We hire out 6 to 12 t excavators and repair them in our own workshops. Our customers change all day between placing kerbs, setting poles and loading timber, so we need a tiltrotator with a finger gripper and a detachable multi-grapple.

1. It hangs from the machine's S45 coupler and carries S45 tools: pins of 45 mm at 430 mm centres, 290 mm between cheeks, 70 mm clear under the pin centres. Tool cheeks may be 30 mm thick.
2. From upper to lower pins it is at most 530 mm high. With the grapple it weighs at most 800 kg.
3. It tilts 40° each way at 29°/s, with 25 kN m. A burst hose must not drop the load.
4. It turns endlessly at 51°/s with 6.6 kN m, and holds still without oil pressure.
5. The gripper lifts 500 kg and opens to 550 mm.
6. The grapple carries 3,000 kg with the tool up to 40° out of plumb, sideways or fore and aft. It opens to 1,400 mm, closes within 3 s, and keeps its grip if a hose fails.
7. The machine gives oil at 25 MPa and 45 to 75 l/min through two G 1/2 lines, and a cable with 24 V, 8 A, CAN and the cab's unlock switch. There are no other lines.
8. The driver locks and releases tools from the seat. Loss of oil or current, or one stuck valve, must not release a tool. The lock must show its state and take up wear.
9. It works in mud and rain, among logs and stones that strike it.
10. Our fitters must be able to renew bearings, seals and hoses with a press, a puller and hand tools.
11. We need 400 a year, at a middling price. A day out of hire costs us more than a somewhat dearer part.

**Design reasoning**

**What the hanging load asks**

1. The grapple's load centre lies about 1.05 m under the tilt axis. At 40° the payload gives 3,000 × 9.81 × 1.05 × sin 40° = 19.9 kN m. The unit's own weight adds about 1.6, so the tilt must return 21.5 kN m to level. Fore and aft, the same moment loads the tilt pins, which are 484 mm apart. With weight and cylinder force, one pin sees about 75 kN.

**Tilt: two cylinders beside the hitch**

2. A helical rotary actuator would be neat. If it loses 40% to friction, it needs 25,000 / (25 × 0.6) = 1,670 cm³ per radian, which is 51 l/min at 29°/s. The smallest machine gives 45. One cylinder in the same place would have to pull 125 kN at its shortest lever to bring that load back, which takes a bore of about 90 and puts all the force into one side. I use two of 63/32 × 315, one pushing while the other pulls.

3. They give 77.9 and 57.8 kN. At a lever of 231 mm that is 31.3 kN m level. Driving into the end of the tilt leaves 77.9 × 0.172 + 57.8 × 0.256 = 28.2; returning from it gives 29.9. All are before friction. A bore of 60 would leave 25.1 at that end, and friction would take it below the 25 asked for. At 29°/s they take 38 l/min, which orifices in the tilt valve set. A burst valve in each port shuts at 35 l/min, while normal flow there is about 22. The tube, 75 outside, sees 145 MPa at its bore at 25 MPa, where S355 yields at 355. The fatigue of its welds has to be worked out.

4. The tilt axis lies 210 below the hitch pins. Of this, 70 belongs to the machine's coupler and 12 is the deck. At 40° the deck still clears the valve guard by about 23 mm, but the supply hoses under the deck pass it at only about 5. So that they cannot sag onto it, a rest holds them up. It is screwed under a bridge in the deck's window, where the guard falls away.

**Rotation: a gear that is its own brake**

5. A pinion and ring would need only a third of the oil, but also a brake, with motor and brake standing upright where the valves go. I choose a single-start worm with 38 teeth on the wheel. It lies across the housing and adds no height.

6. At 6.6 kN m the wheel pushes the worm with 6,600 / 0.1146 = 57.6 kN. With friction of 0.08, the thread asks 320 N m, the thrust collar 190 and the bushes 55. A 160 cm³ motor gives 637 N m before losses, so it must be about 90% efficient. At rest, thread and collar together hold down to a friction of about 0.04. The worm is case-hardened 16MnCr5 and the wheel nitrided ductile iron.

7. Wheel and adapter plate enclose a ledge of the housing, with a bronze ring and two bronze discs between. This takes load both ways without a bought slewing ring, and our customer can renew it. Twelve M16 screws clamp coupler, plate and wheel. With friction of 0.12 they need 60 kN each to carry the torque, and the load hanging at 40° relieves one by up to 40. Grade 12.9 gives about 130.

**Tool lock: a wedge under the front pin**

8. A straight bolt needs clearance and rattles more as it wears. Two 40 mm bolts with 7° flats wedge under the front pin instead; the rear pin lies in a jaw. The cylinder shuts on 8 MPa plus springs, 7.3 kN, and opens on the full 25 MPa, at least 10.4 kN before friction, so a wedge that the cylinder drove in also comes out. A check valve and the springs hold it without supply. Opening needs two valves to switch. Indicator rods, a switch and a pin sensor show the state.

**Two ways of gripping**

9. Each gripper arm has its own 50/30 cylinder and load-holding valve, so the fingers settle on the work. One middle finger passes between two outer ones. Shut, the tips press with 8.0 kN; wide open, 6.7. The cylinder guards stand 360 apart, and a tool with 30 mm cheeks is 350 wide.

10. Two grapple cylinders would need their flow matched. One 80/45 cylinder pushes both jaws, and two braces make them move together. If all 3,000 kg lies on one jaw's tip at 40°, it asks 18.8 kN m. Through levers and braces the cylinder brings 2 × 11.6 = 23.2 near shut. The holding valve is flanged to the barrel, with no hose between, and an accumulator keeps up the grip.

**Oil and current across an endless joint**

11. A six-channel swivel on the axis serves gripper, tool and lock with two ways each; a slip ring in its top carries the lock's signals. One manifold under the deck works the tilt; another on the swivel works the rest. Only two oil lines and three electric cables run from the hitch to the housing. The cylinder hoses bow in spiral wrap to follow the barrels. A controller under the guard switches ten coils.

**How 400 a year are made**

- Rotor housing (ductile iron) and coupler frame (cast steel): sand castings. Their pockets, forks and bosses would take many welded pieces. Draft and machining stock are drawn in.
- Hitch, grapple and gripper: mostly cut S355 plate, welded; the jaws' tip blades are wear steel. Bearing holes and seats are finished afterwards, so weld distortion does not reach them.
- Pivot pins: turned 42CrMo4, hardened and ground. Tilt pins, jaw pivots and braces have greased phosphor bronze bushes; trunnions and gripper arms have bought dry-lined ones.
- Spool, gland, piston and cap: turned. Manifolds: milled steel, with plugged cross-drillings.
- Guards: cut and bent sheet.
- Bought: motor, valves, lock, gripper and grapple cylinders, seals, slip ring, hose ends and accumulator.

**Order of building**

1. Press slide bearing, worm bush and lower seal into the housing, and lay in disc and wheel. Screw the worm in past the wheel; fit cap and motor.
2. Close with adapter plate and top cover.
3. Put the swivel on the coupler, and the coupler under the wheel.
4. Fit manifold, controller and the two guard halves.
5. Lower the hitch into the forks, drive in the tilt pins, then hang the cylinders.
6. Build the lock into the coupler. With it open, hook in the grapple's rear pin, swing up the front one and lock.
7. Pin on the gripper.

For service, the tilt pins have an M24 puller thread. With the unit tilted, the guard halves draw out sideways while the hoses stay on. The lower rotor seal needs the coupler taken off, the upper one the valve block and top cover.

**Check against the brief**

The changes asked for below are not yet in the model that follows, and hold up its release.

1. S45 interfaces and 30 mm cheeks: met, with 5 mm a side at the guards.
2. Height: met, 475 mm. Mass: not shown yet. The budget is 650 kg, but a piece-by-piece estimate runs to 718 of the 800 allowed, without the larger cylinders and new valves asked for below. These have to be added in, and the unit is to be weighed.
3. Tilt of 40°: met, with the supply hoses on their rest. Torque: 28.2 kN m at the worst end before friction. The 3.2 to spare has to cover friction and the losses of the new valves, so to be tested. Speed: met at light load, missed under heavy load, where the orifices slow it. A pressure-compensated flow valve must replace them; its place in the tilt manifold and its pressure loss at full load have to be worked out. Burst hose: missed. A leak that stays below 35 l/min does not shut the valves, and lets the load sink; a full burst is to be tested. Load-holding valves with relief must replace them on the cylinders, and the tilt valve must vent their hoses at rest. Their pilot lines, their settings and the room at the port blocks have to be worked out.
4. Endless turning: met. Speed needs 52 l/min; at 45 it is 44°/s, so missed on the smallest machines. A smaller motor would cost torque: will 44°/s do there? Torque: the gear asks 565 of the motor's 637 N m, and at full speed makes about 13 kW of heat. Losses in motor, valve and hoses, the wheel's teeth, the motor's spline and the time it may run so have to be worked out. Torque, and holding under vibration: to be tested.
5. Gripper opening: met, 610 mm. Lifting 500 kg: missed. Wide open, friction of 0.4 on two sides holds 5.4 kN against 4.9, and smooth loads are to be tested. Lifting by friction asks twice the weight, so the cylinders must have a bore of 70: 5.4 × (70/50)² = 10.6 kN. Arms, pins and guards have to be worked out for it, and the thicker barrels must stay clear of 30 mm cheeks.
6. Grapple opening: met, about 1,540 mm. Payload: the jaw moment above is enough; the rest of the load path, and loads that slip along the jaws, are to be tested. Closing takes 870 cm³, or 1.5 s at 35 l/min; to be tested in cold oil. Grip after hose failure: to be tested.
7. Supply: met, with no other lines. At most six coils are on at once, and draw 4 × 1 + 2 × 0.7 = 5.4 of the 8 A.
8. Lock: met in principle for one stuck valve, and for loss of oil or current, when check valve and springs hold. The stroke in reserve takes up 12 × tan 7° = 1.5 mm of wear. To be tested with faults and worn pins.
9. Mud and blows: to be tested.
10. Repair: to be tried with press, puller and hand tools. Threadlocker on the tilt cylinders' pistons could need heat as well, so a set screw locks each one, half in the piston and half in the rod, and an O-ring seals the thread. The hose ends under the swivel have only 2 to 5 mm between their hexagons, so they are slow to change. This stays open: a wider port circle or adapters of two lengths must make room for a spanner.
11. Volume: suits these processes. Price: not costed, which has to be done before release.

The sliding discs are the part to watch. The tilted payload gives about 28 MPa at their edge; whether the bronze bears that while turning has to be worked out. Hard digging with a bucket was not asked for and would load them far more. Will customers dig with it? Then the discs must be sized for that force.

design.py (build123d, millimetres) builds the pieces and their assembly, and ends with product, the parts list, where each made piece names the folder of its shop programs. Its other words: bodies: what moves as one, the first standing still; joins: how the copies of a body hold; joints: a tree, each at 0 in the pose drawn; stops: copies that meet at the end of a range; loops: pins that close a linkage; couples: gears, screws, belts and cables; springs: their two ends; cables: drawn only; order: each copy with the way it comes from, and how far; show: about six seconds of the product at work; stands: false if it is held, hung or bolted down; mounted: what a wall, door or bench holds; part_of: the larger machine; carries: the load of its use; yearly: how many are made in a year; spec: the ratings, loads, sizes and flows of such a product; drives: what moves each axis; tools: tool points with their payload; tolerances: datums, sizes and fits that matter, by piece. Part 1 of 5:

FILE: design.py
"""Hydraulic tiltrotator for a 6 to 12 t excavator, with finger gripper and multi-grapple.

x lies along the tilt axis, toward the fingers; y along the worm, toward the motor. Heights count from the tilt axis.
"""
import math
from functools import cache
from typing import NamedTuple

from build123d import *


HEIGHT = 1361.6  # tilt axis above the tips of the grapple
TILT = 40  # each way
BAR = 250  # working pressure

# S45 symmetrical quick coupler standard, at the hitch and at the tool
S45_PIN, S45_CENTRES, S45_WIDTH, S45_CLEAR = 45, 430, 290, 70  # the coupler has all the room to 70 under the pins' centres
CHEEK_T = 20  # side plates of hitch and tool bracket
CHEEK_OUT = S45_WIDTH / 2 + CHEEK_T
PIN_EAR_R, HITCH_EAR_R = 50, 40
WELD_GAP = 0.2  # on the diameter, where a round piece is welded into a cut hole
SLIP = 0.05  # off a pin, for a sliding fit
PRESS = 0.07  # on a bush, for a press fit; its bore closes by as much
LEAD_IN, EDGE_BREAK = 1, 0.3  # the break, on the plates' open edges, is not drawn
RING_LEAD, RING_LEAD_ANGLE = 2.5, 20  # at the mouth of a bore that squeezes an O-ring, to ISO 3601-2
DRILL_POINT = 0.18  # by diameter
OILWAY, VALVE_WAY, GALLERY, MAIN_GALLERY = 6, 7, 9.5, 10.5

# Ports to ISO 1179-1, and the adapters and swivel-nut hose ends that go into them
G14, G38, G12 = 13.16, 16.66, 20.96
PIPE_PITCH, TAP_DRILL, STUD_L = {G14: 1.337, G38: 1.337, G12: 1.814}, {G14: 11.8, G38: 15.25, G12: 19}, {G14: 12, G38: 12, G12: 14}
END_FLATS, END_BORE, FERRULE_D = {G14: 19, G38: 22, G12: 27}, {G14: 6, G38: 9.5, G12: 12}, {G14: 16, G38: 20, G12: 25}
END_L, END_BEND, END_LEG, FERRULE_L = 46, 38, 34, 20
PLUG_L, PLUG_PITCH = {8: 8, 12: 10}, {8: 1, 12: 1.5}  # DIN 906
CAVITY_D, CAVITY_L = 12, 29  # for cartridge valves M16 x 1.5

# Hitch
HITCH_END_X, HITCH_END_T = 222, 40
HITCH_TOP, HITCH_SHOULDER, HITCH_ARCH = 140, 55, 126
HITCH_PIN_X, HITCH_PIN_Z = 165, HITCH_TOP + S45_CLEAR  # front pin
DECK_T = 12
DECK_Z = HITCH_TOP - DECK_T
DECK_WINDOW_X, DECK_WINDOW, DECK_BRIDGE = -65, (60, 110), 30  # two openings, and between them the bridge that carries the hose rest
REAR_PORT_Y, REAR_PORT_Z, DECK_SOCKET_Z = 22, 106, 78  # oil and current come in through the rear end plate
EAR_R = 45
TILT_PIN_D, TILT_BUSH_D, TILT_WASHER_D, TILT_WASHER_T, TILT_BUSH_PROUD = 45, 53, 84, 4, 1.5
EAR_SEAT, EAR_SEAT_W, EAR_RUN_OUT = 2, 96, 10  # the washers' seats, faced on both sides of each ear in the welded hitch
FORK_PLAY = 0.2  # each side
FORK_IN = HITCH_END_X + EAR_SEAT - TILT_WASHER_T - FORK_PLAY
FORK_OUT = HITCH_END_X + HITCH_END_T - EAR_SEAT + TILT_WASHER_T + FORK_PLAY
POCKET_ROOF = -84  # under the tilt forks
FORK_DECK, FORK_FLOOR, FORK_FACED, FORK_HALF, FORK_ROOT, EAR_BACK, EAR_FACE = -58, -63, -48, 106, 95, 194, 292
FLAG_T, FLAG_DROP, TILT_PIN_PROUD = 8, 68, 4
HOSE_GUARD_X, HOSE_GUARD_L, HOSE_GUARD_Z, HOSE_GUARD_W, HOSE_GUARD_H, HOSE_GUARD_T = -66, 216, 190, 50, 46, 4
HOSE_GUARD_SCREWS, HOSE_GUARD_SCREW_Z = (5, 128), 168
ELBOW_X, ELBOW_Y, ELBOW_DROP, SECOND_HOSE_X, GROMMET_HOLE = -48, 197, 62, -18, 24  # a hose end passes the grommet's hole

# Tilt cylinders: 63/32, stroke 315
CYL_X, TRUNNION_Y, TRUNNION_Z = -150, 248, 125
ROD_PIN_Y, ROD_PIN_Z, ROD_PIN_D = 215, -140, 30
CYL_BORE, CYL_OD, ROD_D = 63, 75, 32
HEAD_D, HEAD_BOTTOM, HEAD_TOP, TUBE_FROM, TUBE_TO, CAP_TOP = 86, -50, 82, 72, 407, 445
GLAND_THREAD, GLAND_NOSE, PISTON_L, PISTON_THREAD = 68, 50, 36, 24
PISTON_RING_Z, PISTON_LAND = 4, 7  # between shoulder and thread, a plain land with an O-ring
CYL_STROKE = 315
CYL_LONGEST = 409  # trunnion to rod pin
ROD_SHOULDER = CYL_LONGEST + GLAND_NOSE
ROD_SEAL_Z, WIPER_Z, GLAND_RING_Z, PISTON_SEAL_Z, LIP_PRELOAD = -38, -54.5, -14, 24, 0.7
WIPER_MOUTH = 37.5  # ISO 6195 A: the groove is open outward for the lip
TRUNNION_D, TRUNNION_COLLAR, TRUNNION_SEAT, TRUNNION_BUSH_D, DRY_BUSH_L = 35, 44, 36, 39, 30
BRACKET_IN, BRACKET_T, BRACKET_H, BRACKET_FOOT, BRACKET_SEAT, BRACKET_R, BRACKET_SCREW = 48, 32, 110, 29, 16, 28, 41
BLOCK_W = TRUNNION_Y - BRACKET_FOOT - CHEEK_OUT
TONGUE_W, TONGUE_H, TRUNNION_WEB_T = 40, 8, 15  # the tongue, not friction, carries the cylinder's 78 kN
EYE_R, EYE_T, EYE_NECK, EYE_BEARING_D, ROD_FORK = 33, 32, 36, 47, 34
EYE_SEAT_D = EYE_BEARING_D - 0.05
PIPE_D, PIPE_WALL, PIPE_X, PIPE_Z, PIPE_BEND = 10, 1.5, 56, 66, 14
PORT_BLOCK_X, PORT_BLOCK_Z, PORT_BLOCK, PORT_PITCH = 28, 412, (40, 70, 30), 23
BURST_VALVE_L = 32
TILT_ORIFICE = 2.85  # in the tilt valve: sets the speed, and keeps the burst valves open in work
CYL_LEAN = math.degrees(math.atan2(TRUNNION_Y - ROD_PIN_Y, TRUNNION_Z - ROD_PIN_Z))
CYL_DRAWN = math.hypot(TRUNNION_Y - ROD_PIN_Y, TRUNNION_Z - ROD_PIN_Z)

# Worm gear: single start, 38 teeth, self-braking
MODULE, TEETH, WORM_PITCH_D, BACKLASH = 6, 38, 60, 0.25
FLANK = math.tan(math.radians(20))
HELIX = math.degrees(math.asin(MODULE / WORM_PITCH_D))
WORM_LEAD = math.pi * MODULE / math.cos(math.radians(HELIX))
WHEEL_PITCH_D = MODULE * TEETH / math.cos(math.radians(HELIX))
WORM_X, WORM_Z = (WHEEL_PITCH_D + WORM_PITCH_D) / 2, -97
WORM_OD, WORM_ROOT_D = WORM_PITCH_D + 2 * MODULE, WORM_PITCH_D - 2.5 * MODULE
WORM_THREAD, WORM_RELIEF, WORM_NEAR, WORM_FAR, WORM_TURNS = 41, 66, -164, 120, 3
NEAR_JOURNAL, FAR_JOURNAL, WORM_SEAT_D, FAR_BUSH_D, WORM_BUSH_L = 73, 45, 82, 53, 40
COLLAR_END, THRUST_COLLAR_D, THRUST_ROOM_D, THRUST_T, WORM_PLAY = -152, 94, 96, 4, 0.15  # one collar takes the thrust both ways; the play is set by the choice of discs
THRUST_SHOULDER = COLLAR_END + THRUST_T
SPLINE_D, SPLINE_ROOT, SPLINE_W, SPLINE_L = 25.4, 21.5, 6.3, 30  # SAE 6B, 1 inch
MOTOR_PILOT, MOTOR_SCREWS, MOTOR_L, MOTOR_FLANGE_T = 82.55, 106.4, 138, 16  # SAE A, two bolts
MOTOR_CC = 160

# Rotor housing
HOUSING_TOP, HOUSING_BOTTOM, DRUM_R, LIP_R, LIP_TOP = -48, -175, 157, 167, -158
DRAFT, STOCK = 1.5, 3
GEAR_ROOM_D, LEDGE_TOP, LEDGE_BOTTOM, LEDGE_D, SEAL_ROOM_D = 256, -128, -158, 192, 270
WORM_CORE_D, NEAR_FACE, FAR_FACE, FAR_BARREL_R = 77, -178, 120, 68
NEAR_SEAT_END, FAR_SEAT_END = THRUST_SHOULDER + WORM_BUSH_L, 76
CAP_R, CAP_FLAT, CAP_T, CAP_SCREW_R, CAP_SCREW_STEP = 82, 71, 22, 68, 28
ROD_BOSS_R, ROD_RIB_T, ROD_SLOT_END = 33, 30, 172
ROD_RIB_X = ROD_FORK / 2 - 2 + ROD_RIB_T / 2
PAD_Y, PAD_X, PAD_Z, PAD = 160, -14, -101, (96, 54)
TYPE_PLATE, RIVETS, RIVET_D = (80, 42), (35, 16), 3
GREASE_POINT = (48, -146, -112)
COVER_D, COVER_T, COVER_SPIGOT, COVER_SCREW_R, COVER_SCREW_ANGLES = 296, 16, 10, 137, (48, 125, 235, 312)
COVER_TOP = HOUSING_TOP + COVER_T
SENSOR_AT, FILLER_AT, LEVEL_PLUG_Z = (-107, -44), (-100, 57), -105
CARRIER_T, SHELF_T, SHELF_L, SHELF_ANGLE = 17, 6, 154, 110
MOTOR_Y = FAR_FACE + CARRIER_T

# Wheel, slide bearings and swivel
WHEEL_BORE, WHEEL_NECK_D, WHEEL_NECK_TOP, SPIGOT_D, SPIGOT_H = 116, 140, -36, 128, 8
RIM_HALF, RIM_HORN, THROAT_HALF, THROAT_R, TIP_THROAT_R, HOB_CORNER, ROOT_SHARE = 18, 1.5, 14, 38, 25.5, 1.3, 0.4
WHEEL_THROAT_D, WHEEL_TOP = WHEEL_PITCH_D + 2 * MODULE, WORM_Z + RIM_HALF
WHEEL_BOTTOM, FOOT_D, FOOT_H, WAIST_D = -125, 227, 7, 216  # a plain foot under the teeth runs on the sliding disc
HUB_D, ADAPTER_D, DISC_D, DISC_T, WHEEL_PLAY, RING_PRESS = 184, 250, 240, 3, 0.15, 0.09  # discs, ledge and shoulder are faced to keep the play within 0.10 to 0.25
COUPLER_TOP = -181
ADAPTER_SHOULDER = LEDGE_BOTTOM - DISC_T - WHEEL_PLAY
RING_R, RING_COUNT, KEEPER_SINK, DOWEL_AT = 76, 12, 11, (0, 106)
FACE_RING_D, FACE_GROOVE_W, FACE_SEAT = 176, 3, 1.55  # seats of the 2 mm O-rings that lie on a face
SPOOL_D, SPOOL_FLANGE_T, SPOOL_TOP, SPOOL_WAY_D, SPOOL_WAY_R, SPOOL_SCREW_R = 60, 12, -53, 8.5, 22.5, 46
SPOOL_BOSS_D, SPOOL_BOTTOM, SPOOL_PORT_R, SPOOL_WAY_FROM = 72, -207, 24, -191  # the boss centres the spool, and brings its ports out under the coupler's roof
CHANNELS, CHANNEL_PITCH, FIRST_SEAL_Z, SWIVEL_SEAL_D, SWIVEL_SEAL_W, OIL_RING_D, OIL_RING_W = 6, 15.5, -161, 71, 4.2, 66, 6
SLEEVE_D, SLEEVE_BOTTOM, SLEEVE_TOP, SLEEVE_LEDGE, SLIP_RING_D, SLIP_RING_H = 112, -168.5, -30, -60, 76, 12
UPPER_SEAL_D, LOWER_SEAL_Z, DUST_SEAL_D = 160, -173.5, 282

# Valves (ISO 4401 size 03), manifolds, controller
VALVE_AB, VALVE_PT, VALVE_BODY, COIL_D, COIL_L = 8.75, 10.4, (66, 46, 42), 36, 50
VALVE_SCREWS = [(-21.5, -15.5), (-21.5, 15.5), (19, -16.25), (19, 16.25)]  # from the middle of the four ways, toward B and toward T
MANIFOLD = (116, 124, 48)
MANIFOLD_Z, MANIFOLD_TOP = SLEEVE_TOP + MANIFOLD[2] / 2, SLEEVE_TOP + MANIFOLD[2]
MANIFOLD_SCREWS, TOP_VALVE_X, LOCK_VALVE_Y, MOTOR_PORT_Y, PORT_OFFSET, WIRE_WAY = (24, 39), 30, 28, 15, 12.5, (-12, -16)
SLEEVE_WAYS = [(-VALVE_AB, -45), (VALVE_AB, -45), (VALVE_AB, 45), (-VALVE_AB, 45), (-36, LOCK_VALVE_Y), (-36, -LOCK_VALVE_Y)]
TILT_MANIFOLD_X, TILT_MANIFOLD, TILT_MANIFOLD_SCREWS = 166, (96, 120, 40), [(-20, 31), (-20, -31), (37, 31), (37, -31)]
TILT_VALVE_X, SUPPLY_Y, SUPPLY_Z, ONWARD_Y, TILT_GALLERY_Z, TILT_WORK_Z = 4, 16, -16, 46, -13, -29
A_GALLERY_X, B_GALLERY_X, RELIEF_X, A_LINK_Y, B_LINK_Y, RELIEF_LINK_Y = 34, -21, 7, -10.5, 29, 41
DOG_Y, DOG_W, DOG_L, DOG_H, DOG_T, DOG_SCREW_Y, DOG_SCREW_Z, HEEL_X = -44, 32, 50, 25, 5, 8, -13, 98
BOX_X, BOX, BOX_POCKET, BOX_FLOOR, BOX_POST_H, LID_T = -28, (64, 124, 30), (56, 98), 3, 5, 3
BOX_SCREWS, BOARD_SCREWS, BOARD, BOARD_T, SOCKET_YS, SOCKET_Z, PLUG_ROW_X = (19, 55.5), (22, 43), (53, 95), 1.6, (-28, 0, 28), 18.5, -20
BOARD_NOTCH, SENSOR_PLUGS = 7, [(16, -35.5), (12, 37)]  # the notch lets the slip ring's lead up
GUARD_T, GUARD_R, GUARD_TOP, GUARD_KNEE, GUARD_SIDE = 3, 3, 61, 85, 147
GUARD_HEM, GUARD_SCREW_Z, GUARD_SCREW_ANGLES, GUARD_OPEN, GUARD_GAP = -47.5, -39, (90, 135, -135, -90), 45, 1

# Quick coupler and its lock
TOOL_PIN_Z, SEAT_PLAY, JAW_PLAY = -265, 0.2, 1  # the jaw is deeper by what welded brackets differ
COUPLER_W, COUPLER_SKIRT, COUPLER_ROOF = 286, -330, -207
COUPLER_BOTTOM, CHIN_HALF = TOOL_PIN_Z - S45_CLEAR + 2, 80  # the end walls go deeper, under the lock's bores
JAW_TIP_X, COUPLER_END_X, NOSE_BACK, NOSE_X = -262, 190, 245, 322
POCKET_BACK, POCKET_FRONT, POCKET_W, LUG_IN = -165, 135, 236, 85
HOSE_HOLE_X, HOSE_HOLE_D, SPOT_Z = 68, 50, -205
LOCK_Y, LOCK_Z, LOCK_D, LOCK_TIP, LOCK_BACK, YOKE_T = 55, -297.5, 40, 238, 70, 20
WEDGE_ANGLE, LOCK_STROKE, LOCK_RESERVE, LOCK_KEY_R = 7, 65, 12, 13  # the wedge locks itself, and the stroke in reserve takes up 1.5 of wear
LOCK_TRAVEL = LOCK_STROKE - LOCK_RESERVE
LOCK_MPA = 8  # it shuts on reduced pressure and opens on full, so that the wedges always draw
YOKE_X, LOCK_ROD_D, LOCK_ROD_END, LOCK_SPOT_X = LOCK_BACK - YOKE_T, 16, -194, -184
SPRING_WIRE, SPRING_D, SPRING_COILS, SPRING_FITTED, SPRING_FREE = 4.5, 30, 28, YOKE_X - POCKET_BACK, 265

# Finger gripper
GRIP_Z, GRIP_GAP, GRIP_PLATE_T = -254, 102, 20
GRIP_BACK, GRIP_FRONT, GRIP_HALF = 252, 425, 190
MOUNT_PIN, ARM_PIVOT, GRIP_PIN_D, ARM_BUSH_D, ARM_HUB_D = (292, 115), (380, 150), 30, 34, 62
ARM_LEVER, ARM_LEVER_ANGLE, ARM_SWING, ARM_ROOT_R = 80, 25, 66, 42
ARM_EYE = (ARM_LEVER * math.sin(math.radians(ARM_LEVER_ANGLE)), -ARM_LEVER * math.cos(math.radians(ARM_LEVER_ANGLE)))
MID_FINGER_T, FINGER_T, LEVER_T = 30, 25, 10
ARM_HUB_L = GRIP_GAP - 1
HORN_T, HORN_Z, HORN_TIP = 25, 59, (492, 208)
GRIP_CYL_BASE, GRIP_CYL_PIN, GRIP_CYL_CLOSED, GRIP_CYL_STROKE = (5, 210), 25, 313, 100
CHANNEL_BACK, CHANNEL_FRONT, CHANNEL_IN, CHANNEL_OUT, CHANNEL_T, CHANNEL_R, CHANNEL_END_T = -35, 362, 180, 268, 8, 10, 6  # tools with cheeks to 30 thick go between the guards
CHANNEL_ROOT, CHANNEL_STEP = 168, 272  # ahead of the tool, the guard reaches further under the plates
OUTLET_X, OUTLET_Y, OUTLET_BLOCK, OUTLET_PITCH = 36, -224, (30, 56, 25), 28
SADDLE_X, SADDLE_Y, SADDLE_SCREW, SADDLE_T = 212, -196, 24, 2

# Grapple
BRACKET_BASE_Z, BRACKET_BASE_T, BRACKET_BASE, BRACKET_BOLT_X, BRACKET_BOLT_YS = -410, 20, (330, 360), 128, (-105, -35, 35, 105)
PIVOT_Y, PIVOT_Z, PIVOT_D, PIVOT_BUSH_D, PIVOT_BOSS_D = 305, -662, 40, 48, 76
BODY_X, BODY_T, BODY_TOP_T, BODY_TOP_HALF, BODY_BELLY, BODY_BELLY_HALF, BELLY_T = 150, 15, 20, 216, -802, 235, 10
BODY_TOP = BRACKET_BASE_Z - BODY_TOP_T
BODY_SLOPE, WING_L, WING_T = 63, 100, 8
HATCH_Z, HATCH, HATCH_T, HATCH_OPENING = -598, (310, 186), 5, (214, 116)
HATCH_SCREWS = [(-130, 0), (-59, 77), (59, 77), (130, 0), (59, -77), (-59, -77)]
BELLY_SCREW_YS = (-170, 0, 170)
TINE_X, TINE_T, INNER_EAR_X, RIB_X, RIB_T, EAR_T = 192, 20, 127, 52, 20, 15
BOSS_X, BOSS_L = INNER_EAR_X + EAR_T + 1, TINE_X - INNER_EAR_X - EAR_T - 2
TUBE_AT, TUBE_D, TUBE_WALL = (-123, -73), 88.9, 8  # from a jaw's pivot, inward and up
UPPER_EYE, LOWER_EYE, LINK_PIN_D, LINK_BUSH_D = (10, 92), (36, -86), 35, 43
TIP_AT, TIP_R, BLADE_ANGLE, BLADE_T, BLADE_W, BLADE_HORN = (178, -692), 7, 28, 12, 120, 215
GUSSET, GUSSET_T = (80, 200), 12
BRACE_X, BRACE_T, COLLAR_D, COLLAR_T, PIVOT_WASHER_D, PIVOT_WASHER_T = 101, 25, 55, 18, 64, 8
CROSS_PIN_X = RIB_X + RIB_T + COLLAR_T / 2
BRACE_SPAN = (2 * PIVOT_Y - UPPER_EYE[0] - LOWER_EYE[0], UPPER_EYE[1] - LOWER_EYE[1])
JAW_SHUT, JAW_OPEN = -9, 56
JAW_CYL_CLOSED, JAW_CYL_STROKE = 443, 180
HOLDING_VALVE_AT, HOLDING_VALVE, HOLDING_SCREWS = (135, -58), (90, 70, 60), (35, 24)  # on a pad under the barrel

UP, DOWN, FRONT, BACK, FAR, NEAR = (0, 0, 1), (0, 0, -1), (1, 0, 0), (-1, 0, 0), (0, 1, 0), (0, -1, 0)
SIDES = (-1, 1)  # near, far; or rear, front
COARSE = {3: 0.5, 4: 0.7, 5: 0.8, 6: 1, 8: 1.25, 10: 1.5, 12: 1.75, 16: 2, 24: 3}


# ---------------------------------------------------------------- features
class Bore(NamedTuple):
    """A hole from its mouth along way. kind: blind, through, flat (counterbore) or fit (reamed); pitch: it is tapped; sink: it is countersunk so wide."""
    at: tuple
    way: tuple
    d: float
    depth: float
    kind: str = "blind"
    pitch: float = 0
    sink: float = 0

    @property
    def drill_d(self):
        return TAP_DRILL.get(self.d, round(self.d - self.pitch + 0.001, 1)) if self.pitch else self.d

    @property
    def drill_depth(self):
        return self.depth + (2 * self.pitch if self.kind == "blind" else 0)


def tapped(at, way, d, depth, kind="blind", pitch=0):
    return Bore(at, way, d, depth, kind, pitch or COARSE[d])


def port(at, way, depth, d=OILWAY, size=G14, aside=(0, 0, 0)):
    """A port and the oilway behind it, which may lie aside of its axis."""
    return [tapped(at, way, size, STUD_L[size] + 2, pitch=PIPE_PITCH[size]), Bore(tuple(Vector(at) + aside), way, d, depth)]


def plugged(at, way, d, depth):
    """An oilway whose mouth a taper plug of size d shuts."""
    return [tapped(at, way, d, PLUG_L[d] + 2 * PLUG_PITCH[d], pitch=PLUG_PITCH[d]), Bore(at, way, d - PLUG_PITCH[d], depth)]


def cavity(at, way, d, depth):
    """For a cartridge valve, with the oilway at its nose."""
    return [tapped(at, way, 16, 10, pitch=1.5), Bore(at, way, CAVITY_D, CAVITY_L, "fit"), Bore(at, way, d, depth)]


def countersunk(x, y, top, depth):
    """For an M8 screw to ISO 10642."""
    return Bore((x, y, top), DOWN, 9, depth, "through", sink=18)


def drill(holes, points=False):
    """points: blind and reamed holes end in the cone of a 140 degree drill."""
    cuts = [Solid.make_cylinder(d / 2, depth, Plane(h.at, z_dir=h.way)) for h in holes for d, depth in {(h.d, h.depth), (h.drill_d, h.drill_depth)}]
    tips = [Solid.make_cone(h.drill_d / 2, 0, DRILL_POINT * h.drill_d, Plane(h.at, z_dir=h.way).offset(h.drill_depth)) for h in holes if points and h.kind in ("blind", "fit")]
    sinks = [Solid.make_cone(h.sink / 2, 0, h.sink / 2, Plane(h.at, z_dir=h.way)) for h in holes if h.sink]
    add(cuts + tips + sinks, mode=Mode.SUBTRACT)


def polar(r, angle):
    return r * math.cos(math.radians(angle)), r * math.sin(math.radians(angle))


def four(x, y):
    return [(x, y), (-x, y), (-x, -y), (x, -y)]


def rod(d, z0, z1, mode=Mode.ADD):
    with Locations((0, 0, (z0 + z1) / 2)):
        Cylinder(d / 2, z1 - z0, mode=mode)


def bore(d, z0, z1):
    rod(d, z0, z1, Mode.SUBTRACT)


def groove(d0, d1, z0, z1):
    with BuildSketch(Plane.XY.offset(z0)) as ring:
        Circle(d1 / 2)
        Circle(d0 / 2, mode=Mode.SUBTRACT)
    extrude(ring.sketch, z1 - z0, mode=Mode.SUBTRACT)


def bevel(piece, size, *rims):
    """Chamfers the round edges (diameter, height) about z."""
    for d, z in rims:
        chamfer([e for e in piece.edges().filter_by(GeomType.CIRCLE) if abs(2 * e.radius - d) < 1e-3 and (e.arc_center - Vector(0, 0, z)).length < 1e-3], size)


def block(x0, x1, y0, y1, z0, z1, mode=Mode.ADD):
    with Locations(((x0 + x1) / 2, (y0 + y1) / 2, (z0 + z1) / 2)):
        Box(abs(x1 - x0), abs(y1 - y0), abs(z1 - z0), mode=mode)


def rod_along(at, way, d, length, mode=Mode.ADD):
    add(Solid.make_cylinder(d / 2, length, Plane(at, z_dir=way)), mode=mode)


def outline(*corners):
    """A sketch through corners (x, y) or (x, y, radius), anticlockwise."""
    with BuildSketch() as flat:
        Polygon(*[c[:2] for c in corners], align=None)
        for x, y, *radius in corners:
            if radius:
                fillet(flat.vertices().sort_by_distance((x, y, 0))[0], radius[0])
    return flat.sketch


def belted(*circles):
    """A sketch of arcs and their tangents, anticlockwise round circles (x, y, r); r < 0 is hollow, r = 0 a corner."""
    runs = []
    for (x0, y0, r0), (x1, y1, r1) in zip(circles, circles[1:] + circles[:1]):
        way = math.atan2(y1 - y0, x1 - x0) - math.asin((r1 - r0) / math.hypot(x1 - x0, y1 - y0))
        out = Vector(math.sin(way), -math.cos(way))
        runs.append((Vector(x0, y0) + out * r0, Vector(x1, y1) + out * r1, Vector(math.cos(way), math.sin(way))))
    with BuildSketch() as flat:
        with BuildLine():
            for (a, b, way), (c, _, _), circle in zip(runs, runs[1:] + runs[:1], circles[1:] + circles[:1]):
                Line(a, b)
                if circle[2]:
                    TangentArc(b, c, tangent=way)
        make_face()
    return flat.sketch


def creases(solid):
    """The edges at which two faces meet at an angle."""
    beside = {}
    for face in solid.faces():
        for edge in face.edges():
            beside.setdefault(edge, []).append(face)
    return [edge for edge, faces in beside.items() if len(faces) == 2 and faces[0].normal_at(edge @ 0.5).dot(faces[1].normal_at(edge @ 0.5)) < 0.97]


def both_sides(*half):
    """Corners of an outline that is symmetric about x = 0."""
    return [*half, *[(-x, *rest) for x, *rest in half[::-1] if x]]


def cut_out(circles, depth):
    """Holes (x, y, d) through a plate."""
    drill([Bore((x, y, 0), UP, d, depth, "through") for x, y, d in circles])


def bush(outside, inside, length):
    with BuildPart() as piece:
        rod(outside, 0, length)
        bore(inside, 0, length)
        bevel(piece, 0.5, *[(d, z) for d in (outside, inside) for z in (0, length)])
    return piece.part


def pressed_bush(seat, journal, length):
    return bush(seat + PRESS, journal + SLIP + PRESS, length)


def pin(d, length, holes=()):
    with BuildPart() as piece:
        rod(d, 0, length)
        bevel(piece, LEAD_IN, (d, 0), (d, length))
        if holes:
            drill(holes)
    return piece.part


def valve_face(at, way, tank):
    """Screw holes of an ISO 4401 size 03 face; tank points from P to T."""
    return [tapped(tuple(Vector(at) + Vector(way).cross(Vector(tank)) * u + Vector(tank) * v), way, 5, 11) for u, v in VALVE_SCREWS]


# ---------------------------------------------------------------- hitch
HITCH_PINS = [(HITCH_PIN_X, HITCH_PIN_Z), (HITCH_PIN_X - S45_CENTRES, HITCH_PIN_Z)]
HITCH_SIDE_HOLES = [tapped((x, HOSE_GUARD_SCREW_Z, CHEEK_T), DOWN, 10, CHEEK_T, "through") for x in HOSE_GUARD_SCREWS]


def make_hitch_side():
    nose = HITCH_END_X + HITCH_END_T
    with BuildPart() as piece:
        extrude(belted((233, HITCH_SHOULDER, 5), (nose - 5, HITCH_SHOULDER, 5), (nose - 15, HITCH_TOP - 5, 15), (*HITCH_PINS[0], HITCH_EAR_R), (45, 290, -100), (-145, 290, -100),
                       (*HITCH_PINS[1], HITCH_EAR_R), (15 - nose, 65, 15), (-68, 80, 15), (-5, HITCH_ARCH - 30, -30), (192, HITCH_ARCH - 30, -30)), CHEEK_T)
        cut_out([(*p, S45_PIN + WELD_GAP) for p in HITCH_PINS], CHEEK_T)
        drill(HITCH_SIDE_HOLES)
    return piece.part


def hitch_end_blank():
    half = S45_WIDTH / 2
    with BuildPart() as piece:
        extrude(belted((0, 0, EAR_R), (73, -14, -28), (half, HITCH_SHOULDER, 0), (half, HITCH_TOP, 0), (-half, HITCH_TOP, 0), (-half, HITCH_SHOULDER, 0), (-73, -14, -28)), HITCH_END_T)
        bore(TILT_BUSH_D, 0, HITCH_END_T)
    return piece.part


def make_hitch_end():
    with BuildPart() as piece:
        add(hitch_end_blank())
        with BuildSketch(Plane.XZ):
            with Locations((0, EAR_SEAT - EAR_RUN_OUT), (0, HITCH_END_T - EAR_SEAT + EAR_RUN_OUT)):
                SlotCenterToCenter(EAR_SEAT_W, 2 * EAR_RUN_OUT)
        extrude(amount=EAR_R + 1, both=True, mode=Mode.SUBTRACT)
        bevel(piece, LEAD_IN, (TILT_BUSH_D, HITCH_END_T - EAR_SEAT))
    return piece.part


REAR_END_HOLES = [*[tapped((s * REAR_PORT_Y, REAR_PORT_Z, HITCH_END_T), DOWN, G12, HITCH_END_T, "through", PIPE_PITCH[G12]) for s in SIDES],
                  tapped((0, DECK_SOCKET_Z, HITCH_END_T), DOWN, 16, HITCH_END_T, "through", 1.5)]


def make_rear_hitch_end():
    with BuildPart() as piece:
        add(make_hitch_end())
        drill(REAR_END_HOLES)
    return piece.part


DECK_HOLES = [*[countersunk(TILT_MANIFOLD_X + x, y, DECK_T, DECK_T) for x, y in TILT_MANIFOLD_SCREWS], countersunk(DECK_WINDOW_X, 0, DECK_T, DECK_T)]


def make_hitch_deck():
    with BuildPart() as piece:
        with BuildSketch():
            Rectangle(2 * HITCH_END_X, S45_WIDTH)
            with Locations(*[(DECK_WINDOW_X + s * (DECK_WINDOW[0] + DECK_BRIDGE) / 2, 0) for s in SIDES]):
                RectangleRounded(*DECK_WINDOW, 20, mode=Mode.SUBTRACT)
        extrude(amount=DECK_T)
        drill(DECK_HOLES)
    return piece.part


HOSE_REST_W, HOSE_REST_HOLES = 20, [tapped((0, 0, 0), DOWN, 8, 15)]


def make_hose_rest():  # its stem stands between the supply hoses, and its arms hold them up
    with BuildPart() as piece:
        extrude(Plane.YZ * outline(*both_sides((34, -26), (34, -16), (30, -16), (30, -21), (7, -21), (7, 0))), HOSE_REST_W / 2, both=True)
        drill(HOSE_REST_HOLES)
    return piece.part


def make_s45_pin():
    return pin(S45_PIN, 2 * CHEEK_OUT)


TRUNNION_BLOCK_HOLES = [tapped((BLOCK_W, s * BRACKET_SCREW, BRACKET_T / 2), BACK, 16, 30) for s in SIDES]
BRACKET_HOLES = [Bore((BRACKET_SEAT, s * BRACKET_SCREW, BRACKET_T / 2), BACK, 17.5, BRACKET_SEAT + BRACKET_FOOT, "through") for s in SIDES]


def make_trunnion_block():
    with BuildPart() as piece:
        block(0, BLOCK_W, -BRACKET_H / 2, BRACKET_H / 2, 0, BRACKET_T)
        block(BLOCK_W - TONGUE_H - 0.5, BLOCK_W, -TONGUE_W / 2, TONGUE_W / 2, 0, BRACKET_T, Mode.SUBTRACT)
        drill(TRUNNION_BLOCK_HOLES)
    return piece.part


def make_trunnion_web():
    with BuildPart() as piece:
        block(-BRACKET_IN, BRACKET_IN, -BRACKET_H / 2, BRACKET_H / 2, 0, TRUNNION_WEB_T)
    return piece.part


def bracket_blank(stock=0):
    half, blend, foot = BRACKET_H / 2, 11, -BRACKET_FOOT - stock
    root = math.sqrt((BRACKET_R + blend) ** 2 - (BRACKET_SEAT + blend) ** 2) + 0.1
    with BuildPart() as piece:
        extrude(belted((foot, -half, 0), (BRACKET_SEAT - 2, 2 - half, 2), (BRACKET_SEAT + blend, -root, -blend), (0, 0, BRACKET_R),
                       (BRACKET_SEAT + blend, root, -blend), (BRACKET_SEAT - 2, half - 2, 2), (foot, half, 0)), BRACKET_T)
        bore(TRUNNION_BUSH_D, 0, BRACKET_T)
    return piece.part


def make_trunnion_bracket():
    with BuildPart() as piece:
        add(bracket_blank())
        block(-BRACKET_FOOT - TONGUE_H, -BRACKET_FOOT, (SLIP - TONGUE_W) / 2, (TONGUE_W - SLIP) / 2, 0, BRACKET_T)
        bevel(piece, 0.5, (TRUNNION_BUSH_D, BRACKET_T))
        drill(BRACKET_HOLES)
    return piece.part


def make_tilt_bush():  # its ends stand out and carry the washers
    return pressed_bush(TILT_BUSH_D, TILT_PIN_D, HITCH_END_T + 2 * TILT_BUSH_PROUD)


def make_tilt_washer():
    with BuildPart() as piece:
        rod(TILT_WASHER_D, 0, TILT_WASHER_T)
        bore(TILT_BUSH_D + 0.4, 0, TILT_WASHER_T)
    return piece.part


TILT_PIN_L = EAR_FACE + FLAG_T + TILT_PIN_PROUD - EAR_BACK
NIPPLE_SINK, GREASE_WAY, TILT_BUSH_MIDDLE = 35, 4, HITCH_END_X + HITCH_END_T / 2 - EAR_BACK
TILT_PIN_HOLES = [  # the puller's thread; the grease nipple lies sheltered at its bottom
    tapped((0, 0, TILT_PIN_L), DOWN, 24, 25), Bore((0, 0, TILT_PIN_L), DOWN, 21, NIPPLE_SINK, "flat"), tapped((0, 0, TILT_PIN_L), DOWN, 10, NIPPLE_SINK + 8, pitch=1),
    Bore((0, 0, TILT_PIN_L), DOWN, 5, TILT_PIN_L - TILT_BUSH_MIDDLE + 2), Bore((TILT_PIN_D / 2, 0, TILT_BUSH_MIDDLE), BACK, GREASE_WAY, TILT_PIN_D / 2)]


def make_tilt_pin():
    return pin(TILT_PIN_D - SLIP, TILT_PIN_L, TILT_PIN_HOLES)


def make_pin_flag():
    with BuildPart() as piece:
        extrude(belted((0, 0, 33), (0, -FLAG_DROP, 17)), FLAG_T)
        cut_out([(0, 0, TILT_PIN_D - SLIP + WELD_GAP), (0, -FLAG_DROP, 13.5)], FLAG_T)
    return piece.part


HOSE_GUARD_LEG_HOLES = [(x - HOSE_GUARD_X, HOSE_GUARD_Z - HOSE_GUARD_SCREW_Z, 11) for x in HOSE_GUARD_SCREWS]
HOSE_GUARD_SHELF_HOLES = [(x - HOSE_GUARD_X, ELBOW_Y - CHEEK_OUT, d) for x, d in ((ELBOW_X, 16.5), (SECOND_HOSE_X, GROMMET_HOLE))]


def hose_guard(side):
    """An angle along x: the shelf on top, its leg down the hitch's side."""
    t = HOSE_GUARD_T
    with BuildPart() as piece:
        extrude(Plane.YZ * outline((0, -HOSE_GUARD_H), (t, -HOSE_GUARD_H), (t, -t, t), (HOSE_GUARD_W, -t), (HOSE_GUARD_W, 0), (0, 0, 2 * t)), HOSE_GUARD_L)
        drill([Bore((x, 0, -z), FAR, d, t, "through") for x, z, d in HOSE_GUARD_LEG_HOLES])
        drill([Bore((x, y, 0), DOWN, d, t, "through") for x, y, d in HOSE_GUARD_SHELF_HOLES])
        if side < 0:
            mirror(about=Plane.XZ, mode=Mode.REPLACE)
    return piece.part


def make_near_hose_guard():
    return hose_guard(-1)


def make_far_hose_guard():
    return hose_guard(1)


_tx, _ty, _th = TILT_MANIFOLD
PT_GALLERY_X = {1: TILT_VALVE_X - VALVE_PT, -1: TILT_VALVE_X + VALVE_PT}  # pressure in the far half, tank in the near one
SUPPLY_PORTS = [((-_tx / 2, s * SUPPLY_Y, SUPPLY_Z), FRONT) for s in SIDES]
ONWARD_PORTS = [((-_tx / 2, s * ONWARD_Y, TILT_GALLERY_Z), FRONT) for s in SIDES]
WORK_PORTS = [((x, s * _ty / 2, TILT_WORK_Z), (0, -s, 0)) for s in SIDES for x in (A_GALLERY_X, B_GALLERY_X)]
GALLERY_PLUGS = [((PT_GALLERY_X[s], s * _ty / 2, TILT_GALLERY_Z), (0, -s, 0)) for s in SIDES]
LINK_PLUGS = [((_tx / 2, A_LINK_Y, TILT_WORK_Z), BACK), ((_tx / 2, RELIEF_LINK_Y, TILT_WORK_Z), BACK), ((-_tx / 2, B_LINK_Y, TILT_WORK_Z), FRONT)]
RELIEF_AT = ((RELIEF_X, _ty / 2, TILT_WORK_Z), NEAR)
TILT_MANIFOLD_HOLES = [
    *[tapped((x, y, 0), DOWN, 8, 15) for x, y in TILT_MANIFOLD_SCREWS], *valve_face((TILT_VALVE_X, 0, -_th), UP, FRONT),
    *[Bore((PT_GALLERY_X[s], 0, -_th), UP, VALVE_WAY, _th + TILT_GALLERY_Z + 2) for s in SIDES],
    *[Bore((TILT_VALVE_X, s * VALVE_AB, -_th), UP, VALVE_WAY, _th + TILT_WORK_Z + 3) for s in SIDES],
    # upper level: a cross gallery each joins supply, valve and the port to the main manifold
    *[h for plug in GALLERY_PLUGS for h in plugged(*plug, 12, _ty / 2)],
    *[h for s, supply, onward in zip(SIDES, SUPPLY_PORTS, ONWARD_PORTS) for h in (
        *port(*supply, _tx / 2 + PT_GALLERY_X[s] + 2, 11, G12, (0, 0, TILT_GALLERY_Z - SUPPLY_Z)), *port(*onward, _tx / 2 + PT_GALLERY_X[s] + 2, MAIN_GALLERY, G38))],
    # lower level: A and B go through to both sides; the relief valve has B at its nose and A at its side
    *[h for mouth in WORK_PORTS for h in port(*mouth, _ty / 2 + 1)], *cavity(*RELIEF_AT, VALVE_WAY, _ty / 2 - VALVE_AB),
    *[h for plug, depth in zip(LINK_PLUGS, (_tx / 2 - TILT_VALVE_X, _tx / 2 - RELIEF_X, _tx / 2 + RELIEF_X)) for h in plugged(*plug, 8, depth)]]


def make_tilt_manifold():
    with BuildPart() as piece:
        block(-_tx / 2, _tx / 2, -_ty / 2, _ty / 2, -_th, 0)
        drill(TILT_MANIFOLD_HOLES, points=True)
    return piece.part


# ---------------------------------------------------------------- tilt cylinder: z along the barrel, from the trunnions
HEAD_THREAD_END = HEAD_BOTTOM + 22
HEAD_HOLES = [*[Bore((s * HEAD_D / 2, 0, 0), (-s, 0, 0), TRUNNION_COLLAR, HEAD_D / 2 - TRUNNION_SEAT, "flat") for s in SIDES],
              Bore((HEAD_D / 2, 0, PIPE_Z), BACK, PIPE_D + 0.2, 6, "flat"), Bore((HEAD_D / 2, 0, PIPE_Z), BACK, 7, 12, "through")]


def make_cylinder_head():
    with BuildPart() as piece:
        rod(HEAD_D, HEAD_BOTTOM, HEAD_TOP)
        bore(CYL_BORE, HEAD_BOTTOM, HEAD_TOP)
        bore(GLAND_THREAD, HEAD_BOTTOM, HEAD_THREAD_END)
        bore(GLAND_THREAD + 1, HEAD_THREAD_END, HEAD_THREAD_END + 5)  # thread relief
        bore(CYL_BORE + 3, 0, HEAD_TOP)  # oil passes round the piston
        bore(CYL_OD + 0.2, TUBE_FROM, HEAD_TOP)
        bevel(piece, 2, (HEAD_D, HEAD_BOTTOM), (HEAD_D, HEAD_TOP))
        bevel(piece, LEAD_IN, (CYL_BORE, HEAD_THREAD_END + 5))
        drill(HEAD_HOLES)
    return piece.part


def make_trunnion():
    end = BRACKET_IN + BRACKET_T
    with BuildPart() as piece:
        rod(TRUNNION_COLLAR - 0.2, TRUNNION_SEAT, BRACKET_IN - 0.3)
        rod(TRUNNION_D - SLIP, TRUNNION_SEAT, end)
        bevel(piece, LEAD_IN, (TRUNNION_D - SLIP, end), (TRUNNION_COLLAR - 0.2, TRUNNION_SEAT))
    return piece.part


def make_cylinder_tube():
    with BuildPart() as piece:
        rod(CYL_OD, TUBE_FROM, TUBE_TO)
        bore(CYL_BORE, TUBE_FROM, TUBE_TO)
        bevel(piece, 1.5, (CYL_BORE, TUBE_FROM))  # leads the piston's seal in
    return piece.part


CAP_BOTTOM = GLAND_NOSE + PISTON_L + CYL_STROKE
CAP_WAY_Z, PORT_WAY_Z = PORT_BLOCK_Z + 18, PORT_BLOCK_Z + 21
END_BLOCK_HOLES = [tapped((0, 0, CAP_TOP), DOWN, 16, 12.5, pitch=1.5), Bore((0, 0, CAP_TOP), DOWN, 8, CAP_TOP - CAP_BOTTOM, "through")]
END_BLOCK_WAY = [Bore((PORT_BLOCK_X, 0, CAP_WAY_Z), BACK, OILWAY, PORT_BLOCK_X)]


def make_end_block():
    with BuildPart() as piece:
        rod(CYL_OD, TUBE_TO, CAP_TOP)
        rod(CYL_BORE - 0.2, CAP_BOTTOM, TUBE_TO)
        bevel(piece, 2, (CYL_OD, CAP_TOP))
        bevel(piece, LEAD_IN, (CYL_BORE - 0.2, CAP_BOTTOM))
        block(PORT_BLOCK_X, CYL_OD, -CYL_OD, CYL_OD, PORT_BLOCK_Z - 1, CAP_TOP, Mode.SUBTRACT)  # seat of the port block
        drill(END_BLOCK_HOLES + END_BLOCK_WAY)
    return piece.part


PORT_BLOCK_PLUGS = [((PIPE_X - 18, -PORT_BLOCK[1] / 2, (CAP_WAY_Z + PORT_WAY_Z) / 2), FAR), ((PIPE_X, PORT_BLOCK[1] / 2, PORT_WAY_Z), NEAR), ((PORT_BLOCK_X + PORT_BLOCK[0], -PORT_PITCH, PORT_WAY_Z), BACK)]
PORT_BLOCK_HOLES = [
    *[h for s in SIDES for h in port((PIPE_X, s * PORT_PITCH, PORT_BLOCK_Z), UP, 23)],
    Bore((PIPE_X, 0, PORT_BLOCK_Z), UP, PIPE_D + 0.2, 8, "flat"), Bore((PIPE_X, 0, PORT_BLOCK_Z), UP, OILWAY, 23),
    Bore((PORT_BLOCK_X, 0, CAP_WAY_Z), FRONT, OILWAY, 12),
    *[h for plug, depth in zip(PORT_BLOCK_PLUGS, [PORT_BLOCK[1] / 2] * 2 + [PORT_BLOCK[0] - 8]) for h in (tapped(*plug, 6, 6.5), Bore(*plug, 5, depth))]]


def make_port_block():
    with BuildPart() as piece:
        block(PORT_BLOCK_X, PORT_BLOCK_X + PORT_BLOCK[0], -PORT_BLOCK[1] / 2, PORT_BLOCK[1] / 2, PORT_BLOCK_Z, PORT_BLOCK_Z + PORT_BLOCK[2])
        drill(PORT_BLOCK_HOLES, points=True)
    return piece.part


PIPE_START, PIPE_END = HEAD_D / 2 - 6, PORT_BLOCK_Z + 7


def make_transfer_pipe():
    with BuildPart() as piece:
        with BuildLine():
            FilletPolyline((PIPE_START, 0, PIPE_Z), (PIPE_X, 0, PIPE_Z), (PIPE_X, 0, PIPE_END), radius=PIPE_BEND)
        with BuildSketch(Plane((PIPE_START, 0, PIPE_Z), z_dir=FRONT)):
            Circle(PIPE_D / 2)
            Circle(PIPE_D / 2 - PIPE_WALL, mode=Mode.SUBTRACT)
        sweep()
    return piece.part


GLAND_FLANGE_D, GLAND_BOTTOM, GLAND_BORE = 80, HEAD_BOTTOM - 6, ROD_D + 2 * SLIP
GLAND_HOLES = [Bore((s * 31, 0, GLAND_BOTTOM), UP, 6, 4) for s in SIDES]  # for a pin spanner


def make_gland():
    with BuildPart() as piece:
        rod(GLAND_FLANGE_D, GLAND_BOTTOM, HEAD_BOTTOM)
        rod(GLAND_THREAD, HEAD_BOTTOM, HEAD_THREAD_END)
        rod(CYL_BORE - SLIP, HEAD_BOTTOM, -2)
        rod(CYL_BORE - 10, HEAD_BOTTOM, GLAND_NOSE)
        bore(GLAND_BORE, GLAND_BOTTOM, GLAND_NOSE)
        groove(GLAND_THREAD - 3, GLAND_THREAD + 1, HEAD_BOTTOM, HEAD_BOTTOM + 4)  # thread relief
        groove(CYL_BORE - 4.8, CYL_BORE, GLAND_RING_Z - 2, GLAND_RING_Z + 2)
        bore(ROD_D + 8, ROD_SEAL_Z, ROD_SEAL_Z + 5)
        bore(ROD_D + 8, WIPER_Z, WIPER_Z + 5)
        bore(WIPER_MOUTH, GLAND_BOTTOM, WIPER_Z)
        bevel(piece, LEAD_IN, (GLAND_FLANGE_D, GLAND_BOTTOM), (CYL_BORE - SLIP, -2), (GLAND_THREAD, HEAD_THREAD_END), (GLAND_BORE, GLAND_NOSE))
        drill(GLAND_HOLES)
    return piece.part


TILT_ROD_HOLES = [tapped((0, PISTON_THREAD / 2, ROD_SHOULDER + PISTON_L), DOWN, 6, 12)]  # half of the piston screw's hole


def make_tilt_rod():  # friction-welded to its eye over the whole section
    end = ROD_SHOULDER + PISTON_L - 1
    with BuildPart() as piece:
        rod(ROD_D, EYE_NECK, ROD_SHOULDER)
        rod(PISTON_THREAD, ROD_SHOULDER, end)
        groove(PISTON_THREAD - 3, PISTON_THREAD + 1, ROD_SHOULDER + PISTON_RING_Z - 1.4, ROD_SHOULDER + PISTON_RING_Z + 1.4)
        groove(PISTON_THREAD - 3, PISTON_THREAD + 1, ROD_SHOULDER + PISTON_LAND, ROD_SHOULDER + PISTON_LAND + 4)  # thread relief
        bevel(piece, LEAD_IN, (PISTON_THREAD, end), (ROD_D, ROD_SHOULDER))
        drill(TILT_ROD_HOLES)
    return piece.part


PISTON_HOLES = [*[Bore((s * 20, 0, PISTON_L), DOWN, 6, 4) for s in SIDES],  # for a pin spanner
                tapped((0, PISTON_THREAD / 2, PISTON_L), DOWN, 6, 12)]  # drilled and tapped together with the rod


def make_piston():
    d = CYL_BORE - 2 * SLIP
    with BuildPart() as piece:
        rod(d, 0, PISTON_L)
        bore(PISTON_THREAD, 0, PISTON_L)
        bore(PISTON_THREAD + SLIP, 0, PISTON_LAND + 1)
        bevel(piece, 0.5, (PISTON_THREAD + SLIP, 0))
        groove(CYL_BORE - 10, CYL_BORE, PISTON_SEAL_Z, PISTON_SEAL_Z + 8)
        bevel(piece, LEAD_IN, (d, 0), (d, PISTON_L))
        drill(PISTON_HOLES)
    return piece.part


def make_rod_eye():
    with BuildPart() as piece:
        extrude(belted((0, 0, EYE_R), (ROD_D / 2 + 2, EYE_NECK, 0), (-ROD_D / 2 - 2, EYE_NECK, 0)), EYE_T)
        bore(EYE_SEAT_D, 0, EYE_T)
        bevel(piece, 0.5, (EYE_SEAT_D, EYE_T))
    return piece.part


ROD_PIN_L = 2 * ROD_RIB_X + ROD_RIB_T - 2
ROD_SCREW_SINK = 7
ROD_PIN_HOLES = [tapped((0, 0, ROD_PIN_L), DOWN, 10, 8, pitch=1), Bore((0, 0, ROD_PIN_L), DOWN, 5, ROD_PIN_L / 2 + 2), Bore((ROD_PIN_D / 2, 0, ROD_PIN_L / 2), BACK, GREASE_WAY, ROD_PIN_D / 2),
                 Bore((0, ROD_PIN_D / 2, ROD_PIN_L / 2 - ROD_RIB_X), NEAR, 10.5, ROD_SCREW_SINK)]  # the locking screw stands in it


def make_rod_pin():
    return pin(ROD_PIN_D - SLIP, ROD_PIN_L, ROD_PIN_HOLES)


# ---------------------------------------------------------------- rotor housing: parted at the worm's axis
SLOPE = math.tan(math.radians(DRAFT))
CAST_TOP, CAST_BOTTOM = HOUSING_TOP + STOCK, HOUSING_BOTTOM - STOCK
WORM_AXIS = Plane((WORM_X, 0, WORM_Z), x_dir=FRONT, z_dir=FAR)


def drafted(a0, a1, z0, z1, r_low=0, r_high=0):
    """A section that is a0 to a1 wide at the parting and narrows up to z1 and down to z0."""
    low, high = SLOPE * (WORM_Z - z0), SLOPE * (z1 - WORM_Z)
    down, up = [r_low][:r_low], [r_high][:r_high]
    return outline((a0 + low, z0, *down), (a1 - low, z0, *down), (a1, WORM_Z), (a1 - high, z1, *up), (a0 + high, z1, *up), (a0, WORM_Z))


def slab(plane, a0, a1):
    """All between two drafted faces."""
    with BuildPart() as piece:
        extrude(plane * drafted(a0, a1, CAST_BOTTOM - 10, EAR_R + 10), 400, both=True)
    return piece.part


def drawn(plan, z0, z1):
    """A plan at the parting, drawn down to z0 and up to z1."""
    with BuildPart() as piece:
        for z in (z0, z1):
            extrude(Plane.XY.offset(WORM_Z) * plan, z - WORM_Z, taper=DRAFT)
    return piece.part


def worm_barrel():
    near, far = NEAR_FACE - STOCK, FAR_FACE + STOCK
    with BuildPart() as piece:
        revolve(Plane.XY.offset(WORM_Z) * Pos(WORM_X, 0) * outline((0, near - 9), (CAP_R, near - 9), (CAP_R, -154, 6), (72, -150, 4), (70, -118, 14), (52, -104, 10), (48, -80),
                                                                   (48, 70), (52, 84, 8), (FAR_BARREL_R, 94, 8), (FAR_BARREL_R, far + 9), (0, far + 9)), Axis(WORM_AXIS.origin, FAR))
        block(0, 300, near - 9, far + 9, WORM_Z - CAP_FLAT, WORM_Z + CAP_FLAT, Mode.INTERSECT)
        add(slab(Plane.YZ, near - 2, far + 2), mode=Mode.INTERSECT)
    return piece.part


def tilt_fork():
    """Two ears on the wedge that carries them: plan, side view and end view, with rounded edges."""
    face, top = EAR_FACE + 2 * STOCK, EAR_R + 15
    plan = [(198, FORK_HALF, 30), (262, 55, 30), (face, 53, 14)]
    with BuildPart() as piece:
        add(drawn(outline((FORK_ROOT, -FORK_HALF), *[(x, -y, r) for x, y, r in plan], *plan[::-1], (FORK_ROOT, FORK_HALF)), -160, EAR_R + 5))
        extrude(Plane.XZ * outline((FORK_ROOT, -152), (200, -152, 30), (268, -110, 20), (face + 5, -108), (face + 5, top), (FORK_OUT - 1, top), (FORK_OUT - 4.5, FORK_FLOOR, 10),
                                   (FORK_IN + 4.5, FORK_FLOOR, 10), (FORK_IN + 1, top), (EAR_BACK + 1, top), (EAR_BACK - 1, 2, 30), (152, -64, 20), (FORK_ROOT, -64)), 150, both=True, mode=Mode.INTERSECT)
        extrude(Plane.YZ.offset(FORK_ROOT - 5) * belted((0, 0, EAR_R), (-76, FORK_DECK + 28, -28), (-130, FORK_DECK - 2, 0), (-130, -170, 0), (130, -170, 0), (130, FORK_DECK - 2, 0),
                                                        (76, FORK_DECK + 28, -28)), face - FORK_ROOT + 10, mode=Mode.INTERSECT)
        for above, radius in ((True, 6), (False, 8)):
            fillet([edge for edge in creases(piece.part) if edge.center().X > FORK_ROOT + 5 and (edge.center().Z > WORM_Z) == above], radius)
    return piece.part

def rod_rib(x):
    """One cheek of both rod forks."""
    half = ROD_RIB_T / 2 + 0.5
    with BuildPart() as piece:
        extrude(Plane.YZ.offset(x) * belted((ROD_PIN_Y, ROD_PIN_Z, ROD_BOSS_R), (178, -58, -48), (75, -102, 41), (-75, -102, 41), (-178, -58, -48), (-ROD_PIN_Y, ROD_PIN_Z, ROD_BOSS_R)), half + 0.3, both=True)
        fillet(creases(piece.part), 8)
        add(slab(Plane.XZ, x - half, x + half), mode=Mode.INTERSECT)
    return piece.part


def fork_pockets():
    """Cored from below, so that no wall is thicker than 60."""
    pockets = []
    for turn, half in ((0, [(205, 76), (258, 36)]), (180, [(174, 72), (204, 72), (258, 36)])):
        with BuildPart() as pocket:
            extrude(Plane.XY.offset(POCKET_ROOF) * Rot(0, 0, turn) * outline(*[(x, -y, 9) for x, y in half], *[(x, y, 9) for x, y in half[::-1]]), CAST_BOTTOM - 20 - POCKET_ROOF, taper=DRAFT)
        pockets.append(pocket.part)
    return pockets


@cache
def housing_outside():
    """The casting, solid, with its machining stock."""
    with BuildPart() as piece:
        revolve(Plane.XZ * outline((0, CAST_BOTTOM), (DRUM_R - SLOPE * (WORM_Z - CAST_BOTTOM), CAST_BOTTOM), (DRUM_R, WORM_Z), (DRUM_R - SLOPE * (CAST_TOP - WORM_Z), CAST_TOP), (0, CAST_TOP)), Axis.Z)
        with BuildPart() as lip:
            revolve(Plane.XZ * outline((140, HOUSING_BOTTOM + 1), (LIP_R, HOUSING_BOTTOM + 1, 4), (LIP_R, LIP_TOP, 5), (140, LIP_TOP + 16)), Axis.Z)
            block(CYL_X + ROD_RIB_X, 72, -LIP_R - 1, LIP_R + 1, CAST_BOTTOM, WORM_Z, Mode.INTERSECT)
        with BuildPart() as pads:
            extrude(Plane.XZ * drafted(PAD_X - PAD[0] / 2, PAD_X + PAD[0] / 2, PAD_Z - PAD[1] / 2, PAD_Z + PAD[1] / 2, 6, 6), PAD_Y + 9, both=True)
            add(slab(Plane.YZ, -PAD_Y - STOCK, PAD_Y + STOCK), mode=Mode.INTERSECT)
        fork = tilt_fork()
        add([worm_barrel(), fork, Rot(0, 0, 180) * fork, *[rod_rib(CYL_X + s * ROD_RIB_X) for s in SIDES]])
        with BuildSketch(Plane.XY.offset(WORM_Z - 1)):
            with Locations(*[(CYL_X, s * 110) for s in SIDES]):
                SlotOverall(84, 22, rotation=90)  # the gap between the ribs runs on under the fork
        extrude(amount=CAST_BOTTOM - WORM_Z, taper=-DRAFT, mode=Mode.SUBTRACT)
    return piece.part


@cache
def housing_room(prints=0):
    """What the main core leaves: the gear room and the worm's tunnel."""
    top, bottom = CAST_TOP + 1 + prints, CAST_BOTTOM - 1 - prints
    upper, ledge, lower = GEAR_ROOM_D / 2 - STOCK, LEDGE_D / 2 - STOCK, SEAL_ROOM_D / 2 - STOCK
    with BuildPart() as piece:
        revolve(Plane.XZ * outline((0, bottom), (lower, bottom), (lower, LEDGE_BOTTOM - STOCK), (ledge, LEDGE_BOTTOM - STOCK), (ledge, LEDGE_TOP + STOCK), (upper, LEDGE_TOP + STOCK), (upper, top), (0, top)), Axis.Z)
        rod_along((WORM_X, NEAR_FACE - 9 - prints, WORM_Z), FAR, WORM_CORE_D, FAR_FACE - NEAR_FACE + 18 + 2 * prints)
    return piece.part


CAP_SCREWS = [polar(CAP_SCREW_R, k * CAP_SCREW_STEP + turn) for turn in (0, 180) for k in range(-2, 3)]
COVER_SCREWS = [polar(COVER_SCREW_R, a) for a in COVER_SCREW_ANGLES]
ROD_SCREW_X = CYL_X - ROD_RIB_X
TILT_BORE_L, FAR_FACE_X = EAR_FACE - EAR_BACK + 20, WORM_X - FAR_BARREL_R - 2
HOUSING_HOLES = [
    *[tapped((x, y, HOUSING_TOP), DOWN, 10, 18) for x, y in COVER_SCREWS],
    *[tapped((WORM_X + x, NEAR_FACE, WORM_Z + z), FAR, 10, 18) for x, z in CAP_SCREWS],
    *[tapped((WORM_X, FAR_FACE, WORM_Z + s * MOTOR_SCREWS / 2), NEAR, 12, 20) for s in SIDES],
    *[tapped((s * EAR_FACE, 0, -FLAG_DROP), (-s, 0, 0), 12, 20) for s in SIDES],
    *[tapped((ROD_SCREW_X, s * (ROD_PIN_Y + ROD_BOSS_R), ROD_PIN_Z), (0, -s, 0), 10, ROD_BOSS_R - 10, "through") for s in SIDES],
    *[Bore((PAD_X + x, -PAD_Y, PAD_Z + z), FAR, RIVET_D, 7) for x, z in four(*RIVETS)],
    Bore((GREASE_POINT[0], -DRUM_R, GREASE_POINT[2]), FAR, 20, DRUM_R + GREASE_POINT[1], "flat"), tapped(GREASE_POINT, FAR, 10, 8, pitch=1),
    tapped((PAD_X, PAD_Y, LEVEL_PLUG_Z), NEAR, 16, 36, "through", 1.5)]
TILT_BORES = [Bore((s * EAR_FACE, 0, 0), (-s, 0, 0), TILT_PIN_D, TILT_BORE_L, sink=TILT_PIN_D + 2 * LEAD_IN) for s in SIDES]
FORK_DRAINS = [Bore((s * (HITCH_END_X + HITCH_END_T / 2), y, FORK_FLOOR), DOWN, 9, FORK_FLOOR - POCKET_ROOF, "through") for s in SIDES for y in (-33, -11, 11, 33)]
